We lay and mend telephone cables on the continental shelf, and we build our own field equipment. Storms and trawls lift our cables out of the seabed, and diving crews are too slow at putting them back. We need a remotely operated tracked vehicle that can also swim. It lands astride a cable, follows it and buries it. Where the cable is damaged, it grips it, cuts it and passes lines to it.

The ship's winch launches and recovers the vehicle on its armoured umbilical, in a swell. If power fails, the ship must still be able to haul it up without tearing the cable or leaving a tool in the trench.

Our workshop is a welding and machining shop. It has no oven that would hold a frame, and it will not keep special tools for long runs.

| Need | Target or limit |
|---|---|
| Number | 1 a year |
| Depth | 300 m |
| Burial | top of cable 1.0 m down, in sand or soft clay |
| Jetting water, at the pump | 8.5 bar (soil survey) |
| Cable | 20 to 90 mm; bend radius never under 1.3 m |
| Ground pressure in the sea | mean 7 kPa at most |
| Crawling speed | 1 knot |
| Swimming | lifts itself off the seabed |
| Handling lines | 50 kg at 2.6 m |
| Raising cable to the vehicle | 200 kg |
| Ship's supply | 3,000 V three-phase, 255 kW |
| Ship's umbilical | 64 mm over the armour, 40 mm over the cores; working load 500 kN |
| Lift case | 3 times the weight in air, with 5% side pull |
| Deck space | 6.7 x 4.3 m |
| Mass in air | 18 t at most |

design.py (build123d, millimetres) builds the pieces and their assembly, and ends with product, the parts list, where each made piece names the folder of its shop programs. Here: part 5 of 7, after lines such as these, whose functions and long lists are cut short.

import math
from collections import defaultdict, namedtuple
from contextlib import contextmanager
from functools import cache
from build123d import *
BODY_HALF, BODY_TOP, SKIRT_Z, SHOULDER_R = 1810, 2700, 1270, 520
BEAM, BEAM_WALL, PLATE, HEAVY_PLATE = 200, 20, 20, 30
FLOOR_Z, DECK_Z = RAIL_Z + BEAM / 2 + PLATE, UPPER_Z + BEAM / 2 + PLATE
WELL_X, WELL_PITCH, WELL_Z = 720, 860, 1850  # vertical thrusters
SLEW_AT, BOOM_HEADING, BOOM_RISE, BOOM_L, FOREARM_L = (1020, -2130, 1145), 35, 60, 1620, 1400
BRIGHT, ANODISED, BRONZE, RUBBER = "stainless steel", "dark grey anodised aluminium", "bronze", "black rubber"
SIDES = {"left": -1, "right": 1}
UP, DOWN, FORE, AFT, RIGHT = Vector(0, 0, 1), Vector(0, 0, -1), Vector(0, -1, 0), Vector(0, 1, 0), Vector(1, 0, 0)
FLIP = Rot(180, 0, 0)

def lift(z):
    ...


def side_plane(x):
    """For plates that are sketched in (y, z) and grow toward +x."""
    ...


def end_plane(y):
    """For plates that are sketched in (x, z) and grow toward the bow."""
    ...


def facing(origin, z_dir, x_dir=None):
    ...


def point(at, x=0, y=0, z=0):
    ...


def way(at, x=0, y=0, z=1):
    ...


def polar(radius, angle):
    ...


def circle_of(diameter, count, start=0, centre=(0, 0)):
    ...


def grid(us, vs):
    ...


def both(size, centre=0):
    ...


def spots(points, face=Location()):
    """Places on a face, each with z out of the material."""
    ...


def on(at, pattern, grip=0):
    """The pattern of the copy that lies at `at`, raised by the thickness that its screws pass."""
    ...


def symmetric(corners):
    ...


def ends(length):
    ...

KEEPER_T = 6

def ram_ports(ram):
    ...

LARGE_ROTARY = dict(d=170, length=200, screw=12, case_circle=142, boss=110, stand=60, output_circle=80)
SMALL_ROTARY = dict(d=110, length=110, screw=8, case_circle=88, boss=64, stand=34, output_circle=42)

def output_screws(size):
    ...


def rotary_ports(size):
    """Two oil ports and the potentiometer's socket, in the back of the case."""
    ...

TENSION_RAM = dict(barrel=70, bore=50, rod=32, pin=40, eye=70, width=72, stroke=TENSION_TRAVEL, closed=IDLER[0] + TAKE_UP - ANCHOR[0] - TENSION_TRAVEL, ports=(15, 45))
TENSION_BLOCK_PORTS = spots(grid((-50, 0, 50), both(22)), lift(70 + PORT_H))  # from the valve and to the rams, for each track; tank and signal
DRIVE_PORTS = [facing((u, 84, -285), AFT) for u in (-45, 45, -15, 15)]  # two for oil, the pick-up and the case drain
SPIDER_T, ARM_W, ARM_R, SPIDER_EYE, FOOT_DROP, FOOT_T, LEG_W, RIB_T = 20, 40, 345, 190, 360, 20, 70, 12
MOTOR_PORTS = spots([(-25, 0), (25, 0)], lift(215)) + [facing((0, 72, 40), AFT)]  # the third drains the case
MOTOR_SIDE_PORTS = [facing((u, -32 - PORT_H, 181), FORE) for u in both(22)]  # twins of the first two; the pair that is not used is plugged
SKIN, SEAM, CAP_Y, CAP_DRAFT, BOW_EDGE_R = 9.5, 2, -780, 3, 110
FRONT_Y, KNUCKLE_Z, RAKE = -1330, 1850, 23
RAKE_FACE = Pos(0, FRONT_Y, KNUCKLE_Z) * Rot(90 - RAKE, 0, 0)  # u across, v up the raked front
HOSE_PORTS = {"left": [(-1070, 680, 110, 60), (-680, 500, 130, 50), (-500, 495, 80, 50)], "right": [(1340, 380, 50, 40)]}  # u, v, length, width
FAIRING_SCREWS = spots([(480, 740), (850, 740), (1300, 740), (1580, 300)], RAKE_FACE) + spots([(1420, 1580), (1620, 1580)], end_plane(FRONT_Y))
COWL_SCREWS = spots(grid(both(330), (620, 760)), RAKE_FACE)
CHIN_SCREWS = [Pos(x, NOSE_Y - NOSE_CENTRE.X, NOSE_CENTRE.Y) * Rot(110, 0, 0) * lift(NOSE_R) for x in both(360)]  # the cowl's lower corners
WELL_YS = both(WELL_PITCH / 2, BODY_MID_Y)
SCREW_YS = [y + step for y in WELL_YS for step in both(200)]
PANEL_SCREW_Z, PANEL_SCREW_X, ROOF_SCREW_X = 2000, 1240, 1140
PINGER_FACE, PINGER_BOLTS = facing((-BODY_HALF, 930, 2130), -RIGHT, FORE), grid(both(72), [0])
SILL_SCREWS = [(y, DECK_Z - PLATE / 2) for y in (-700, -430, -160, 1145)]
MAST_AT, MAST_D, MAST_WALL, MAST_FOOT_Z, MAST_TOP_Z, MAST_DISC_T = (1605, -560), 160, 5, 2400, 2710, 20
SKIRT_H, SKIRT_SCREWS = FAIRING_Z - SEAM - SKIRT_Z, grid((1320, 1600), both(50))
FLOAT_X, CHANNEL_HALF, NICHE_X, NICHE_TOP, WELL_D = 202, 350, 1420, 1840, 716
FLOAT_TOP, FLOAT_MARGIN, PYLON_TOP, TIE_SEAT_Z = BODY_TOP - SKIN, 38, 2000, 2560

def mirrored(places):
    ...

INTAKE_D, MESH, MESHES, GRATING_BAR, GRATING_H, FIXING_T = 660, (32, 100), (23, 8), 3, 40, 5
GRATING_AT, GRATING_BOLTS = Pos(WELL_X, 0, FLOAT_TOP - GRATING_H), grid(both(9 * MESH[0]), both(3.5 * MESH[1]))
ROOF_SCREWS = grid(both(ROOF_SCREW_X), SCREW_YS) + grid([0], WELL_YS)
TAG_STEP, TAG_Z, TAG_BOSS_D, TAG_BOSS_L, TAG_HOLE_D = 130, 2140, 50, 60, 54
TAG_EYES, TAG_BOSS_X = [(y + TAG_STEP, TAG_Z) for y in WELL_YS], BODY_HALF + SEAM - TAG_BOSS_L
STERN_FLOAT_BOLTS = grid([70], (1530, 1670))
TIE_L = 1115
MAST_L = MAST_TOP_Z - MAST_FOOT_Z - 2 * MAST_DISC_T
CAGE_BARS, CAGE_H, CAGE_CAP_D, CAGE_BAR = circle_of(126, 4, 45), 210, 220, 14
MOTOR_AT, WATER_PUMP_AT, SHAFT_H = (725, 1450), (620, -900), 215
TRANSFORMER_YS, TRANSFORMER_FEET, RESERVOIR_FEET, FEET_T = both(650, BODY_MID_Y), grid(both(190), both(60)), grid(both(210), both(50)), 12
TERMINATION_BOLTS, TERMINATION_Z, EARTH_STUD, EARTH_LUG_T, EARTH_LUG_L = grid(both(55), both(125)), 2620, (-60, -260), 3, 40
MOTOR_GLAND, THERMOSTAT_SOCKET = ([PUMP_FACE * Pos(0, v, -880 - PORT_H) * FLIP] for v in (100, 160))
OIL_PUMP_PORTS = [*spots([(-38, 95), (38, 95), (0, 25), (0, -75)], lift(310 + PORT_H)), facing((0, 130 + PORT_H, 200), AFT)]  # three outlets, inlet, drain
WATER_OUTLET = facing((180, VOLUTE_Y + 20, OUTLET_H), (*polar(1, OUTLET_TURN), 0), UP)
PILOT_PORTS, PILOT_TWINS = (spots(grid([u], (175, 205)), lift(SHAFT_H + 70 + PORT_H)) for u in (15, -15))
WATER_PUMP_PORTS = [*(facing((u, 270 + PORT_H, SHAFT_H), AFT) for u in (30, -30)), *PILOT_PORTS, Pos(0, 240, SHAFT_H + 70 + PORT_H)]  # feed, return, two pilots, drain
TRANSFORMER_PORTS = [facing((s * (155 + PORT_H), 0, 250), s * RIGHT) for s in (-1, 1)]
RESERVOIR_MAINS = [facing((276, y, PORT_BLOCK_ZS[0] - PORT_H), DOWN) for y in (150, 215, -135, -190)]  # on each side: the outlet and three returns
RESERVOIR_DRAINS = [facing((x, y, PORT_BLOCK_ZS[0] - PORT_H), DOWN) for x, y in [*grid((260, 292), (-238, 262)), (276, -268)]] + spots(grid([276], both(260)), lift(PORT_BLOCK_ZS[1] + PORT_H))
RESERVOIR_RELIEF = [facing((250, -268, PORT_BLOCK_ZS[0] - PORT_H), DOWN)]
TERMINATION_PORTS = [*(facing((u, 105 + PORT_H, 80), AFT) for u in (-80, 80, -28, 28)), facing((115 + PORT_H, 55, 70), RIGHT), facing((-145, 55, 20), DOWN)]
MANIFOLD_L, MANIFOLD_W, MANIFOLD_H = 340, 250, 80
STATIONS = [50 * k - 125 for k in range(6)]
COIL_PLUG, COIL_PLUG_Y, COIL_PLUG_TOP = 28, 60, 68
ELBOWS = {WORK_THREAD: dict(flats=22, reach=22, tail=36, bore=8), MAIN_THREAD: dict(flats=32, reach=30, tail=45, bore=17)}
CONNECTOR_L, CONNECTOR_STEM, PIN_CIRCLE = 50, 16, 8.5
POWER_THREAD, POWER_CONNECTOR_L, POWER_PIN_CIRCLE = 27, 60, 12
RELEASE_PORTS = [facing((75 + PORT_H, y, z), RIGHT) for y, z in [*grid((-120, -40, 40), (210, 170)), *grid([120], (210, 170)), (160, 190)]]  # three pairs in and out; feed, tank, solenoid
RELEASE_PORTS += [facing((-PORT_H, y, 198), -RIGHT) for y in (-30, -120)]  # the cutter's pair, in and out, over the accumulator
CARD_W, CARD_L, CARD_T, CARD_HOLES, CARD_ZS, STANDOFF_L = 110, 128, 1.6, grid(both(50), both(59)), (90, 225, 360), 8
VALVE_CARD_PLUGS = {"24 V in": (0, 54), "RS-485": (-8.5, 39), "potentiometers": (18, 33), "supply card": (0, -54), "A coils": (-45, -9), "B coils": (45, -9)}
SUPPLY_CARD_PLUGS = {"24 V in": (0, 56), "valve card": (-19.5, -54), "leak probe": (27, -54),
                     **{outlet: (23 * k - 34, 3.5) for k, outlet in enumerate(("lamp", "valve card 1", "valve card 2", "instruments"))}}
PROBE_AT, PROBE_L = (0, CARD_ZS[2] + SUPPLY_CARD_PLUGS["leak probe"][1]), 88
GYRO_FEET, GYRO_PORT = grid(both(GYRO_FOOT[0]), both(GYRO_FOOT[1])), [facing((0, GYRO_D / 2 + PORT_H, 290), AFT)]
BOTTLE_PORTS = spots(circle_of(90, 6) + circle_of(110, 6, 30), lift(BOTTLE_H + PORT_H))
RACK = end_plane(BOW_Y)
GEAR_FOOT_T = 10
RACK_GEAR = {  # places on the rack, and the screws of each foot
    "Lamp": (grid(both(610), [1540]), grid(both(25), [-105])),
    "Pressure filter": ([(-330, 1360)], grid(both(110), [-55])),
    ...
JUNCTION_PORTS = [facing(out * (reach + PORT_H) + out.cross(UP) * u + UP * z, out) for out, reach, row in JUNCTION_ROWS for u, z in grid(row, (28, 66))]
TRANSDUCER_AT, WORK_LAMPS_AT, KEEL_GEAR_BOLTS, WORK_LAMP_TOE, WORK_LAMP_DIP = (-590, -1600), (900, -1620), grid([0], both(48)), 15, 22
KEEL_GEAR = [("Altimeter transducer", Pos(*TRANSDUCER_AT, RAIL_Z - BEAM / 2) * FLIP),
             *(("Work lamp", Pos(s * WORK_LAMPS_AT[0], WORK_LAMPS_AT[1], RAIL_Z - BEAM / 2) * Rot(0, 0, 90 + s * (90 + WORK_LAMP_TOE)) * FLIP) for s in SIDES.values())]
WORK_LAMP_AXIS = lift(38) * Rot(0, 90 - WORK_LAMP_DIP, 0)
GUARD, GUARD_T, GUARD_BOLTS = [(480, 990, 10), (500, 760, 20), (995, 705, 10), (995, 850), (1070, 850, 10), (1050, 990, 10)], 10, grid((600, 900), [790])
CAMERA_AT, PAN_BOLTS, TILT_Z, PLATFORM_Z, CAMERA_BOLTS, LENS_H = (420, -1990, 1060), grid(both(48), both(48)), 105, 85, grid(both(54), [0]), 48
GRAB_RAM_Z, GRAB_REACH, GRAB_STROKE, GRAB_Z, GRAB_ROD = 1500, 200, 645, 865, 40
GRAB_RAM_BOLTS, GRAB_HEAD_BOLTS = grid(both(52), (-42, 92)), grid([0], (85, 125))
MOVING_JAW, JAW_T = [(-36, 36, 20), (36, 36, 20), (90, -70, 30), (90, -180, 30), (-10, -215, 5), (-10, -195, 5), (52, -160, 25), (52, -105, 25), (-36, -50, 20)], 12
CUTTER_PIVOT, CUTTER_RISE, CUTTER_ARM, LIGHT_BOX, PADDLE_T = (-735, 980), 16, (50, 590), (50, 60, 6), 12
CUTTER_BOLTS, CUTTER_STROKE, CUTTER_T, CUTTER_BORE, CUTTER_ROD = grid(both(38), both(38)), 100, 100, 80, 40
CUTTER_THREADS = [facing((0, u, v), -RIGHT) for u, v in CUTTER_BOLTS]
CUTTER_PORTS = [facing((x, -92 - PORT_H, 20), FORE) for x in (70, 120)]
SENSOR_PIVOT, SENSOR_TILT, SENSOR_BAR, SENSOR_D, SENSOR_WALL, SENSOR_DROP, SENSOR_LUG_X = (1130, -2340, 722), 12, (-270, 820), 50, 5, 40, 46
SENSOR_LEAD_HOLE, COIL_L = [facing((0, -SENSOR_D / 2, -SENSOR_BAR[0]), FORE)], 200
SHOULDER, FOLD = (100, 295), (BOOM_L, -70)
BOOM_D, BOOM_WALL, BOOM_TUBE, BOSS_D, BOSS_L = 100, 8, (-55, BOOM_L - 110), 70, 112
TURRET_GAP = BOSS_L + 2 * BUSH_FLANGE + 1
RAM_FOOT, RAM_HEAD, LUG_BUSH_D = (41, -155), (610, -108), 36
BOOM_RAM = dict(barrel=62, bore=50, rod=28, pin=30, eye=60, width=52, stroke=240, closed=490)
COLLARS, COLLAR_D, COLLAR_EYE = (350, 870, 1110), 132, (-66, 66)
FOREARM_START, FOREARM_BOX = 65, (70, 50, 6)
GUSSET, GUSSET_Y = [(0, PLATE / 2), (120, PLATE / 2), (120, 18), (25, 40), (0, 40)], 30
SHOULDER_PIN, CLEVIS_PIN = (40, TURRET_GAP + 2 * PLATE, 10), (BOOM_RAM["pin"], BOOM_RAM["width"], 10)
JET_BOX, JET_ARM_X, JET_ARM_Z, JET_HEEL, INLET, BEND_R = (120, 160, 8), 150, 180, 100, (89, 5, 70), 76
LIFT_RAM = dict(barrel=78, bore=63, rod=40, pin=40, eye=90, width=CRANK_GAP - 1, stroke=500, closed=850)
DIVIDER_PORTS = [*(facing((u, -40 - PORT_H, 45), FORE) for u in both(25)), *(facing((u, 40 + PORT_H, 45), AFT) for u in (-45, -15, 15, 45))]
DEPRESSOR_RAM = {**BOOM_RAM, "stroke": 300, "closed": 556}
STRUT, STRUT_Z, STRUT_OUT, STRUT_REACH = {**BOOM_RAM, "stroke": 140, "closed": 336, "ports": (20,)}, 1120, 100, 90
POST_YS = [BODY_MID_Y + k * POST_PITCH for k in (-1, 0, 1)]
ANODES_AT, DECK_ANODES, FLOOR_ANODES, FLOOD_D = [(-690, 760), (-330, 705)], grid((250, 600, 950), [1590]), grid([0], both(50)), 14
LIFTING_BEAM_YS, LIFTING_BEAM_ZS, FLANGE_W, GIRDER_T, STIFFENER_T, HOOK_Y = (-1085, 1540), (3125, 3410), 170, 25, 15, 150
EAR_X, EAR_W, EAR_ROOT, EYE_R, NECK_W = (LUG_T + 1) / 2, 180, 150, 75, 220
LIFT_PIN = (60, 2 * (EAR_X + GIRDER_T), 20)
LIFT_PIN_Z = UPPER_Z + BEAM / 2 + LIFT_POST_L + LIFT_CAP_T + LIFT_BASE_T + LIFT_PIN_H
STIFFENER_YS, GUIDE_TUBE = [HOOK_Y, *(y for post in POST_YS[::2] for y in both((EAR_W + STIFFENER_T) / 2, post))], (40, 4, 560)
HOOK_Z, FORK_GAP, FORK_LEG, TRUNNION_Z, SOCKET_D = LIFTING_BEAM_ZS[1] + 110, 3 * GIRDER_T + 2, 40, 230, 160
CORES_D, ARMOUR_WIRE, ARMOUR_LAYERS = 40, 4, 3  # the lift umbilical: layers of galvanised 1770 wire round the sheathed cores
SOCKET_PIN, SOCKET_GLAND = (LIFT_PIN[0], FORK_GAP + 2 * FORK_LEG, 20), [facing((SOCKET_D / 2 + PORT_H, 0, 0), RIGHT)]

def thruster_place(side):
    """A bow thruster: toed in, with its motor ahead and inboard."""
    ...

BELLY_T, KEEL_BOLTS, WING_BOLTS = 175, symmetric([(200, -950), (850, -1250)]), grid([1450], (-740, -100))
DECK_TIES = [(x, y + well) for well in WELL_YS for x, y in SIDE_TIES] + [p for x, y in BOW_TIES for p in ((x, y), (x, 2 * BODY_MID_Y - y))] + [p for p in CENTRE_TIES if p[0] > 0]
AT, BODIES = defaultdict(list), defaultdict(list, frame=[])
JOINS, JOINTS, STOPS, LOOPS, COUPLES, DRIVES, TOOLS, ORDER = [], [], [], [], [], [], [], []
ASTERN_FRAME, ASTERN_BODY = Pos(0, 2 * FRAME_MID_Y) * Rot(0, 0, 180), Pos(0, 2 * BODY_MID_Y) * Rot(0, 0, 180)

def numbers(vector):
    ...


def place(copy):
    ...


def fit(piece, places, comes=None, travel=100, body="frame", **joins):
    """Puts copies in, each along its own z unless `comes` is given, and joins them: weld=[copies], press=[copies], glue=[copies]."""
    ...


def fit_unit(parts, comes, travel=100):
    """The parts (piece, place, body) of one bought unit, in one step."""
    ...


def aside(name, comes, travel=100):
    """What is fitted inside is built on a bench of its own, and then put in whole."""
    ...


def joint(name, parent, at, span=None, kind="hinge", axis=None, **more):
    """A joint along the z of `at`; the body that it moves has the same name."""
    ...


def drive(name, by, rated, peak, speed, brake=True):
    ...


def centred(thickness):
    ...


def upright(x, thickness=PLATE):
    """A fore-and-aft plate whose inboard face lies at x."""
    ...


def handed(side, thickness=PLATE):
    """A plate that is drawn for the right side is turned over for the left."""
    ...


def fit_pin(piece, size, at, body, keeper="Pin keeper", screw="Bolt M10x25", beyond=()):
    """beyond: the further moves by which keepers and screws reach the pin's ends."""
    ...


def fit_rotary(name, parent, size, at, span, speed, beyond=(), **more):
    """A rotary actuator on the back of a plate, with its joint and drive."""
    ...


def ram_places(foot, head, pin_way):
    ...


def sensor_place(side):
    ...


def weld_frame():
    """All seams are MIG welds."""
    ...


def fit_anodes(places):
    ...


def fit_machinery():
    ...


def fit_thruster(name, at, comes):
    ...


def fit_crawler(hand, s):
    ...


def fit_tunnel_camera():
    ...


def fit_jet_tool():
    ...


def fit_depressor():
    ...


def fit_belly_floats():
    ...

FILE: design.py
def fit_body():
    box = end_plane(POST_YS[0] - BEAM / 2) * Pos(0, TERMINATION_Z)
    fit("Earth lug", box * Pos(*EARTH_STUD))
    fit("Bolt M12x20", box * Pos(*EARTH_STUD, EARTH_LUG_T))
    ties = [(s * x, y) for x, y in DECK_TIES for s in SIDES.values()]
    fit("Centre float", Location(), UP, 1000)
    fit("Right mast float", Pos(0, WELL_YS[0]), UP, 1500)
    fit("Left mast float", Pos(0, WELL_YS[0]), UP, 1500)
    fit("Side float", [Pos(0, WELL_YS[1]) * Rot(0, 0, turn) for turn in (0, 180)], UP, 1500)
    fit("Stern float", Location(), RIGHT, BODY_HALF + FLOAT_X)
    seats = spots(symmetric(STERN_FLOAT_BOLTS), lift(DECK_Z + BELLY_T))
    fit("Tie washer", seats, None, 750)
    fit("Bolt M16x200", on(Location(), seats, KEEPER_T), None, 950)
    both_ends = [Location(), ASTERN_BODY]
    for end in both_ends:
        for hand, s in SIDES.items():
            fit(f"{hand.capitalize()} corner float", end, way(end, s, 0, 0), BODY_HALF)
    fit("Tie washer", spots(ties, lift(TIE_SEAT_Z)), None, 150)
    for at in spots(ties):
        with aside("tie", UP, 1250):
            fit("Tie rod", at * lift((DECK_Z - PLATE + TIE_SEAT_Z + KEEPER_T + TIE_L) / 2))
            fit("Nut M16", at * lift(TIE_SEAT_Z + KEEPER_T))
        fit("Nut M16", at * lift(DECK_Z - PLATE) * FLIP, None, 230)
    screws = spots(grid(SCREW_YS, [PANEL_SCREW_Z]) + SILL_SCREWS, side_plane(BODY_HALF)) + spots(grid([PANEL_SCREW_X], SCREW_YS), lift(BODY_TOP))
    for hand, s in SIDES.items():
        fit(f"{hand.capitalize()} side panel", Location(), s * RIGHT, 700)
        fit("Skin screw", screws if s > 0 else mirrored(screws), None, 40)
        fit("Tag eye", [facing((s * (TAG_BOSS_X + TAG_BOSS_L), y, z), s * RIGHT, AFT) for y, z in TAG_EYES])
    fit("Pinger", PINGER_FACE)
    fit("Bolt M8x40", spots(PINGER_BOLTS, PINGER_FACE * lift(GEAR_FOOT_T)), None, 50)
    for at in spots(grid(both(WELL_X), WELL_YS), lift(GRATING_AT.position.Z)):
        fit("Well grating", at)
        fit("Bolt M8x25", spots(GRATING_BOLTS, at * lift(FIXING_T)))
    fit("Roof panel", lift(FLOAT_TOP))
    fit("Skin screw", spots(ROOF_SCREWS, lift(BODY_TOP)), None, 40)
    for end, ahead in zip(both_ends, (FORE, AFT)):
        for hand, s in SIDES.items():
            fit(f"{hand.capitalize()} fairing", end, (ahead * 50, way(end, s * BODY_HALF, 0, 0)))
        fit("Cowl", end, ahead, 560)
        skirt = end * lift(SKIRT_Z + SKIRT_H / 2)
        for s in SIDES.values():
            fit("Skirt", skirt * handed(s, 0), way(end, s, 0, 0), 600)
        fit("Skin screw", on(end, FAIRING_SCREWS + mirrored(FAIRING_SCREWS) + COWL_SCREWS + CHIN_SCREWS) + spots(symmetric(SKIRT_SCREWS), skirt * end_plane(FRONT_Y)), None, 40)
    fit("Termination box", box, None, 300)
    fit("Bolt M12x30", spots(TERMINATION_BOLTS, box * lift(FEET_T)), None, 50)
    for s in SIDES.values():
        foot, top = (Pos(s * MAST_AT[0], MAST_AT[1], z) for z in (MAST_FOOT_Z, MAST_TOP_Z))
        with aside("mast", UP, 400):
            disc = fit("Mast foot", foot)
            mast = fit("Mast tube", foot * lift(MAST_DISC_T), weld=disc)
            disc = fit("Mast top", foot * lift(MAST_DISC_T + MAST_L), weld=mast)
            if s < 0:
                fit("Cage bar", spots(CAGE_BARS, top), weld=disc)
        fit("Screw M10x40", foot * lift(MAST_DISC_T), None, 400)
        fit("Strobe" if s > 0 else "Transponder", top)
        if s < 0:
            fit("Cage cap", top * lift(CAGE_H))
            fit("Screw M6x20", spots(CAGE_BARS, top * lift(CAGE_H + KEEPER_T)))


def fit_bay():
    guard = RACK * lift(GUARD_T)
    fit("Guard plate", RACK)
    fit("Bolt M10x25", spots(GUARD_BOLTS, guard), None, 40)
    fit_anodes(spots(ANODES_AT, RACK))
    for piece, at in KEEL_GEAR:
        fit(piece, at)
        fit("Bolt M10x25", spots(KEEL_GEAR_BOLTS, at * lift(GEAR_FOOT_T)), None, 40)
    hub = fit_rotary("cutter arm", "frame", SMALL_ROTARY, RACK * Pos(*CUTTER_PIVOT, -PLATE), [-80, 0], 15, (UP * 260, RIGHT * -90, FORE * 400))
    arm = hub * Rot(0, 0, CUTTER_RISE)
    AT["Small actuator output"][-1] *= Rot(0, 0, CUTTER_RISE)
    flange = arm * lift(HEAVY_PLATE + LIGHT_BOX[1] / 2) * side_plane(CUTTER_ARM[1])
    cutter = arm * Pos(CUTTER_ARM[1] + PADDLE_T, 0, HEAVY_PLATE + LIGHT_BOX[1] / 2)
    with aside("cutter arm", FORE, 100):
        paddle = fit("Cutter paddle", arm, body="cutter arm")
        bar = fit("Cutter arm", flange * lift(CUTTER_ARM[0] - CUTTER_ARM[1]), FORE, body="cutter arm", weld=paddle)
        fit("Cutter flange", flange, body="cutter arm", weld=bar)
        parts = fit_unit([("Cutter body", cutter, "cutter arm"), ("Cutter blade", cutter, "cutter")], way(flange), 100)
        fit("Bolt M10x30", on(cutter, CUTTER_THREADS, PADDLE_T), None, 50, "cutter arm")
    fit("Bolt M8x50", on(arm, output_screws(SMALL_ROTARY), HEAVY_PLATE - SMALL_ROTARY["stand"]), None, 80, "cutter arm")
    joint("cutter", "cutter arm", flange, [0, CUTTER_STROKE], "slide")
    drive("cutter", parts, 350000, 350000, 10, False)  # 700 bar on the 80 piston
    for piece, (places, screws) in RACK_GEAR.items():
        for at in spots(places, RACK):
            fit(piece, at, None, 60)
            for head in spots(screws, at * lift(GEAR_FOOT_T)):
                fit("Bolt M8x25", head, None, 30)
    head = RACK * Pos(0, GRAB_Z, GRAB_REACH)
    barrel, jaw = RACK * Pos(0, GRAB_RAM_Z), head * lift(-GRAB_ROD / 2) * Rot(0, 180, 0)
    with aside("grab", FORE, 400):
        ram = fit_unit([("Grab barrel", barrel, "frame"), ("Grab rod", head, "grab lift")], UP, 100)
        fit("Fixed jaw", jaw, None, 50, "grab lift")
        fit("Bolt M12x60", spots(GRAB_HEAD_BOLTS, head * lift(GRAB_ROD / 2)), body="grab lift")
        hub = fit_rotary("grab", "grab lift", SMALL_ROTARY, jaw, [-40, 45], 20)
        fit("Moving jaw", hub, body="grab")
        fit("Bolt M8x30", on(jaw, output_screws(SMALL_ROTARY), JAW_T), None, 40, "grab")
    fit("Bolt M16x45", spots(GRAB_RAM_BOLTS, barrel * lift(PLATE)), None, 60)
    joint("grab lift", "frame", head, [0, GRAB_STROKE], "slide", DOWN)
    drive("grab lift", ram, 5000, 6000, 50)
    TOOLS.append({"on": "Fixed jaw-1", "at": numbers(point(jaw, 0, -132)), "payload_kg": 200})
    base = Pos(CAMERA_AT)
    tilt = base * lift(TILT_Z)
    parts = fit_unit([("Pan base", base, "frame"), ("Pan housing", base, "camera pan"), ("Tilt saddle", tilt, "camera tilt")], UP, 100)
    fit("Bolt M8x25", spots(PAN_BOLTS, base * lift(GEAR_FOOT_T)), None, 40)
    fit("Camera", tilt * lift(PLATFORM_Z), body="camera tilt")
    fit("Bolt M8x25", spots(CAMERA_BOLTS, tilt * lift(PLATFORM_Z + GEAR_FOOT_T)), None, 40, "camera tilt")
    joint("camera pan", "frame", base, [-150, 150])
    joint("camera tilt", "camera pan", tilt, [-60, 60], axis=RIGHT)
    drive("camera pan", parts[:2], 30, 40, 15)
    drive("camera tilt", parts[1:], 30, 40, 15)
    for hand, s in SIDES.items():
        name = f"{hand} sensor arm"
        hub = fit_rotary(name, "frame", SMALL_ROTARY, sensor_place(s), sorted((0, -90 * s)), 15)
        line = hub * lift(PADDLE_T + SENSOR_DROP) * side_plane(0)
        with aside("sensor hub", way(hub), 100):
            plate = fit("Sensor hub", hub, body=name)
            lugs = fit("Sensor lug", [line * lift(x) * centred(PADDLE_T) for x in both(SENSOR_LUG_X)], way(hub), body=name, weld=plate)
        fit("Bolt M8x30", on(sensor_place(s), output_screws(SMALL_ROTARY), PADDLE_T), body=name)
        bar = fit("Sensor bar", line * lift(SENSOR_BAR[0]), None, 400, name, glue=lugs)
        fit("Tracking coil", line * lift(SENSOR_BAR[1]) * Rot(0, 0, s * SENSOR_TILT), None, 220, name, glue=bar)


def fit_boom():
    heading = Rot(0, 0, 180 - BOOM_HEADING)
    swung_out = {"boom slew": 75}  # before it is lowered or unfolded
    base = fit_rotary("boom slew", "frame", LARGE_ROTARY, Pos(SLEW_AT), [-65, 115], 10, (RIGHT * -250, FORE * 600)) * heading
    AT["Large actuator output"][-1] *= heading
    turret = Pos(SLEW_AT) * heading * end_plane(0) * Pos(*SHOULDER)
    boom = turret * Rot(0, 0, BOOM_RISE)
    along, across, under, ahead = way(boom, 1, 0, 0), way(boom), way(boom, 0, -1, 0), way(turret, 1, 0, 0)
    foot, head = turret * Pos(*RAM_FOOT), boom * Pos(*RAM_HEAD)
    with aside("turret", UP, 100):
        plate = fit("Turret base", base, body="boom slew")
        lug = fit("Turret lug", foot * centred(PLATE), UP, body="boom slew", weld=plate)
        fit("Turret cheek", [turret * lift(z) * centred(PLATE) for z in both((TURRET_GAP + PLATE) / 2)], UP, body="boom slew", weld=plate)
        fit("Lug bush", foot * centred(PLATE), None, 30, "boom slew", press=lug)
    fit("Screw M12x50", on(base, output_screws(LARGE_ROTARY), HEAVY_PLATE - LARGE_ROTARY["stand"]), None, 60, "boom slew")
    with aside("boom", along, 300):
        spar = fit("Boom tube", boom * side_plane(BOOM_TUBE[0]) * Rot(0, 0, 90), body="boom shoulder")
        sleeve = fit("Boom boss", boom, None, 130, "boom shoulder", weld=spar)
        fit("Boom collar", [boom * side_plane(x) * Rot(0, 0, -135) for x in COLLARS], along, BOOM_L, "boom shoulder", weld=spar)
        lug = fit("Boom lug", head * FLIP * centred(PLATE), under, body="boom shoulder", weld=spar)
        plate = fit("Boom head", boom * Pos(*FOLD) * centred(PLATE), along, 150, "boom shoulder", weld=spar)
        for s in (-1, 1):
            fit("Boom gusset", boom * Pos(BOOM_TUBE[1], GUSSET_Y) * Rot(90 * s, 0, 0) * centred(PADDLE_T), s * across, body="boom shoulder", weld=spar + plate)
        fit("Boom bush", on(boom, ends(BOSS_L)), body="boom shoulder", press=sleeve)
        fit("Lug bush", head * centred(PLATE), None, 30, "boom shoulder", press=lug)
        fold = boom * Pos(*FOLD, PLATE / 2) * Rot(0, 180, 0)
        hub = fit_rotary("boom fold", "boom shoulder", LARGE_ROTARY, fold, [-150, 0], 10, after=swung_out)
    fit_pin("Shoulder pin", SHOULDER_PIN, turret * FLIP, "boom slew")
    ram = fit_unit(zip(("Boom barrel", "Boom rod"), ram_places(foot.position, head.position, across), ("boom barrel", "boom rod")), (under * 35, ahead * 70, across * -500))
    fit_pin("Clevis pin", CLEVIS_PIN, foot * FLIP, "boom barrel", beyond=(ahead * 120, across * -500))
    fit_pin("Clevis pin", CLEVIS_PIN, head, "boom rod")
    line = hub * lift(HEAVY_PLATE + FOREARM_BOX[1] / 2)
    with aside("forearm", -across, 100):
        paddle = fit("Forearm paddle", hub, body="boom fold")
        bar = fit("Forearm", line * side_plane(FOREARM_START), -across, body="boom fold", weld=paddle)
        hook = fit("Line hook", line * Pos(FOREARM_L - 100, 0) * centred(PLATE), -along, body="boom fold", weld=bar)
    fit("Screw M12x50", on(fold, output_screws(LARGE_ROTARY), HEAVY_PLATE), body="boom fold")
    out = (head.position - foot.position).length - BOOM_RAM["closed"]
    joint("boom shoulder", "boom slew", turret, [-90, 0], after=swung_out)
    joint("boom barrel", "boom slew", foot, [-95, 2])
    joint("boom rod", "boom barrel", place(ram[1]), [round(-out, 1), round(BOOM_RAM["stroke"] - out, 1)], "slide")
    LOOPS.append({"between": ["boom rod", "boom shoulder"], "at": numbers(head.position), "axis": numbers(across)})
    drive("boom shoulder", ram, 4000, 4600, 10)
    TOOLS.append({"on": hook[0], "at": numbers(point(line, FOREARM_L)), "payload_kg": 50})


def fit_lifting_beam():
    fork = Pos(0, HOOK_Y, HOOK_Z)
    eye, socket = fork * side_plane(0), fork * lift(TRUNNION_Z)
    with aside("lifting beam", UP, 300):
        web = fit("Lifting web", side_plane(-GIRDER_T / 2))
        lower = fit("Lower flange", lift(LIFTING_BEAM_ZS[0] - GIRDER_T), DOWN, 300, weld=web)
        upper = fit("Upper flange", lift(LIFTING_BEAM_ZS[1]), UP, 200, weld=web)
        for s in SIDES.values():
            ribs = fit("Stiffener", [end_plane(y) * centred(STIFFENER_T) * handed(s, STIFFENER_T) for y in STIFFENER_YS], s * RIGHT, weld=web + lower + upper)
            for y, pair in zip(POST_YS[::2], (ribs[1:3], ribs[3:])):
                fit("Lift ear", upright(s * EAR_X, GIRDER_T) * Pos(y, LIFT_PIN_Z), DOWN, 250, weld=lower + pair)
        fit("Eye cheek", [upright(x, GIRDER_T) * Pos(HOOK_Y, HOOK_Z) for x in both(GIRDER_T / 2)], UP, 200, weld=web + upper)
    for y in POST_YS[::2]:
        fit_pin("Lift pin", LIFT_PIN, side_plane(0) * Pos(y, LIFT_PIN_Z), "frame", "Axle keeper", "Bolt M20x40")
    fit_unit([("Socket fork", fork, "socket fork"), ("Armour socket", socket, "armour socket")], UP, 200)
    fit_pin("Socket pin", SOCKET_PIN, eye, "socket fork", "Axle keeper", "Bolt M20x40")
    joint("socket fork", "frame", eye, slack=True)  # the gimbal swings freely, and lines up with the umbilical's pull
    joint("armour socket", "socket fork", socket, axis=AFT, slack=True)


def fit_all():
    weld_frame()
    fit_depressor()
    fit_tunnel_camera()
    fit_machinery()
    fit_belly_floats()
    fit_jet_tool()
    for hand, s in SIDES.items():
        fit_crawler(hand, s)
        for station, y in zip(("fore", "aft"), WELL_YS):
            fit_thruster(f"{hand} {station} lift thruster", Pos(s * WELL_X, y, WELL_Z) * Rot(0, 0, -90 * s), UP)
    fit_body()
    fit_bay()
    fit_boom()
    for hand, s in SIDES.items():
        fit_thruster(f"{hand} bow thruster", thruster_place(s), s * RIGHT)
        fit_thruster(f"{hand} stern thruster", ASTERN_FRAME * thruster_place(-s), s * RIGHT)
    fit_lifting_beam()


def depth(link):
    """How many joints lie between this one and the frame."""
    return 0 if link["on"] == "frame" else 1 + depth(next(j for j in JOINTS if j["moves"] == link["on"]))


# ---------------------------------------------------------------- hoses and cables
# Each line is tied to the frame every 300 and has an edge guard where it passes a plate; the water hoses end in clamped swivels. These are left out
TOOL, DRIVE, MAIN, SIDE_MAIN, PUMP_MAIN, SUCTION, WATER = ((d, RUBBER) for d in (12, 22, 24, 32, 38, 60, 104))
DRAIN, COMPENSATION, LANYARD = (10, "#b5712f plastic"), (20, "#e0a050 plastic"), (6, "#f0d9a0 plastic")
UMBILICAL, HIGH_VOLTS, LOW_VOLTS, MULTICORE, SIGNAL = (CORES_D, "#ecd29a plastic"), (20, RUBBER), (16, RUBBER), (12, RUBBER), (8, "#4a3a44 plastic")
PLUS, MINUS, TWIN, LOOM, DATA, COIL_PAIR, SIX_CORE = (4, "red plastic"), (4, "black plastic"), (4, "white plastic"), (5, "grey plastic"), (3, "blue plastic"), (2, "white plastic"), (5, RUBBER)
BOOM_HOSE, GAUGE_LINE, EARTH = (12, "#c9a468 plastic"), (6, RUBBER), (8, "green plastic")
LEAD_OUT, WIDEST_BEND = 3.5, 10  # diameters
LONGEST_LEAD = 140
End = namedtuple("End", "port lead")  # a terminal on the frame, and how far its wire runs straight

PORTS = {
    **{piece: [facing((size["tail"], 0, size["reach"]), RIGHT)] for piece, size in zip(("Elbow", "Main elbow"), ELBOWS.values())},
    "Connector": [lift(CONNECTOR_L)],
    "Power connector": [lift(POWER_CONNECTOR_L)],
    "Gyrocompass": GYRO_PORT,
    "Multiplexer": BOTTLE_PORTS,
    "Flow divider": DIVIDER_PORTS,
    "Thruster motor": MOTOR_PORTS + MOTOR_SIDE_PORTS,
    "Drive case": DRIVE_PORTS,
    "Power motor": MOTOR_GLAND + THERMOSTAT_SOCKET,
    "Oil pump": OIL_PUMP_PORTS,
    "Right water pump": [*WATER_PUMP_PORTS, WATER_OUTLET, *PILOT_TWINS],
    "Left water pump": mirrored([*WATER_PUMP_PORTS, WATER_OUTLET, *PILOT_TWINS]),
    "Transformer": TRANSFORMER_PORTS,
    "Reservoir": [*mirrored(RESERVOIR_MAINS + RESERVOIR_DRAINS), *RESERVOIR_MAINS, *RESERVOIR_DRAINS, facing((0, -330, SHAFT_H), FORE), *mirrored(RESERVOIR_RELIEF), *RESERVOIR_RELIEF],
    "Tension block": TENSION_BLOCK_PORTS,
    "Release unit": RELEASE_PORTS,
    "Termination box": [*TERMINATION_PORTS, facing((0, -105, 60), FORE), facing((-88, -105, 30), FORE)],
    "Earth lug": [facing((0, EARTH_LUG_L, 6), AFT)],
    "Junction box": [*JUNCTION_PORTS, facing((105, 80, 48), AFT)],
    "Large actuator case": rotary_ports(LARGE_ROTARY),
    "Small actuator case": rotary_ports(SMALL_ROTARY),
    "Tension barrel": ram_ports(TENSION_RAM),
    "Boom barrel": [*ram_ports(BOOM_RAM), facing((BOOM_RAM["barrel"] / 2, 0, 160), RIGHT)],
    "Lift barrel": [*ram_ports(LIFT_RAM), facing((-LIFT_RAM["barrel"] / 2, 0, 160), -RIGHT)],
    "Spread barrel": [facing(out * 28 + UP * z, out) for out in (-RIGHT, FORE) for z in (90, 180, 135)],  # the right ram's two ports and potentiometer, then the left's
    "Depressor barrel": [*ram_ports(DEPRESSOR_RAM), facing((0, BOOM_RAM["barrel"] / 2, 160), AFT)],
    "Strut barrel": ram_ports(STRUT),
    "Grab barrel": [facing((38, v, GRAB_REACH), RIGHT) for v in (90, -420, -100)],
    "Cutter body": CUTTER_PORTS,
    "Jet inlet": [lift(INLET[2])],
    "Pressure filter": [facing((-205, 0, 110), -RIGHT), facing((100, -34, 110), FORE), facing((175, 38, 110), AFT), facing((25, 38, 110), AFT), facing((-20, -34, 110), FORE)],
    "Pressure gauge": [facing((-34, 0, 40), -RIGHT)],
    "Accumulator": [facing((-165, 0, 70), -RIGHT)],
    "Compensator": [facing((s * 195, v, 95), s * RIGHT) for s, v in ((-1, 25), (1, 0))],
    "Lamp": [facing((s * 42, 0, 40), s * RIGHT) for s in (-1, 1)],
    "Sonar head": [facing((18, 0, 50), RIGHT)],
    "Altimeter": [facing((u, -66, z), FORE) for u, z in ((0, 30), (-28, 14))],
    "Altimeter transducer": [facing((32, 0, 26), RIGHT)],
    "Work lamp": [WORK_LAMP_AXIS * facing((0, s * 24, -10), s * AFT) for s in (1, -1)],
    "Camera": [facing((0, 95, LENS_H), AFT)],
    "Pan base": [facing((60, 0, GEAR_FOOT_T / 2), RIGHT)],
    "Armour socket": SOCKET_GLAND,
    "Tracking coil": [FLIP * lift(COIL_L)],
    "Cage cap": [facing(out * CAGE_CAP_D / 2 + UP * KEEPER_T / 2, out) for out in (FORE, RIGHT)],
    "Left corner float": spots(grid(both(12), [0]), RAKE_FACE * Pos(*HOSE_PORTS["left"][2][:2], -SKIN)),
    "Skin screw": [lift(4)],
    "Spider": [facing((ARM_R, 0, SPIDER_T / 2), RIGHT)],
    "Transponder": [FLIP * lift(20)],
    "Strobe": [FLIP * lift(20)],
}


def up_the_boom(k):
    """The way of the k-th line through the eyes of the boom's collars."""
    return [(*point(place(f"Boom collar-{n + 1}"), *circle_of(20, 3, centre=COLLAR_EYE)[k], z), "boom shoulder") for n, z in ((0, -150), (len(COLLARS) - 1, 170))]


def through_pivot(hand):
    """The way of a coil's lead out of its bar and up the actuator's hollow shaft."""
    at, bar, bend = sensor_place(SIDES[hand]), SMALL_ROTARY["stand"] + PADDLE_T + SENSOR_DROP, 18
    elbow = [(*point(at, x, 0, bar - z), f"{hand} sensor arm") for x, z in ((bend, 0), (0, 0), (0, bend))]
    return [*elbow, tuple(point(at, z=-SMALL_ROTARY["length"] - 130))]


def tail(connector, angle, lead):
    """A pin on the inner end of a bulkhead connector."""
    circle = POWER_PIN_CIRCLE if connector.startswith("Power") else PIN_CIRCLE
    return End(place(connector) * Pos(*polar(circle / 2, angle), -CONNECTOR_STEM) * FLIP, lead)


def header(card, name, lead, shift=(0, 0)):
    plugs = VALVE_CARD_PLUGS if card.startswith("Valve") else SUPPLY_CARD_PLUGS
    return End(place(card) * Pos(*plugs[name], CARD_T) * Pos(*shift), lead)


def pack_loom(pack, connector):
    """A pair from the lid's connector to each of the twelve coils."""
    valves = spots(grid(STATIONS, [0]), AT["Manifold"][pack] * lift(MANIFOLD_H))
    return [(COIL_PAIR, tail(f"Connector-{connector}", s * (165 - 30 * k), 18), End(valve * facing((0, s * (COIL_PLUG_Y - COIL_PLUG / 2), COIL_PLUG_TOP - 8), s * FORE), 14))
            for k, valve in enumerate(valves) for s in (-1, 1)]


def pod_loom(pod, first_connector):
    side_pack, bow_pack, mast, junction = (f"Connector-{first_connector + k}" for k in range(4))
    feed, lamp = f"Power connector-{2 * pod - 1}", f"Power connector-{2 * pod}"
    side_card, bow_card, supply = f"Valve card-{2 * pod - 1}", f"Valve card-{2 * pod}", f"Supply card-{pod}"
    round_tray = tuple(point(place(f"Card tray-{pod}"), 78, PROBE_AT[1], 48))
    return [
        (PLUS, tail(feed, 300, 55), header(supply, "24 V in", 75, (2.5, 0))),
        (MINUS, tail(feed, 120, 85), header(supply, "24 V in", 65, (-2.5, 0))),
        (TWIN, header(supply, "lamp", 35), tail(lamp, 90, 65)),
        (TWIN, header(supply, "instruments", 30, (0, 2.5)), tail(junction, 150, 55)),
        (TWIN, header(supply, "instruments", 40, (0, -2.5)), tail(mast, 150, 55)),
        (TWIN, header(supply, "valve card 1", 50), header(side_card, "24 V in", 35)),
        (TWIN, header(supply, "valve card 2", 35), header(bow_card, "24 V in", 35)),
        (LOOM, header(side_card, "A coils", 40), tail(side_pack, 240, 55)),
        (LOOM, header(side_card, "B coils", 55), tail(side_pack, 0, 80)),
        (LOOM, header(bow_card, "A coils", 40), tail(bow_pack, 60, 55)),
        (LOOM, header(bow_card, "B coils", 55), tail(bow_pack, 300, 95)),
        (DATA, header(side_card, "RS-485", 30), tail(junction, 300, 85)),
        (DATA, header(side_card, "potentiometers", 50), tail(junction, 60, 85)),
        (DATA, header(bow_card, "RS-485", 50), tail(junction, 240, 55)),
        (DATA, header(bow_card, "potentiometers", 35), tail(junction, 0, 110)),
        (DATA, header(supply, "valve card", 45), header(bow_card, "supply card", 30)),
        (DATA, header(supply, "leak probe", 38), round_tray, End(place(f"Leak probe-{pod}") * facing((5, 0, 35), RIGHT), 73)),
    ]
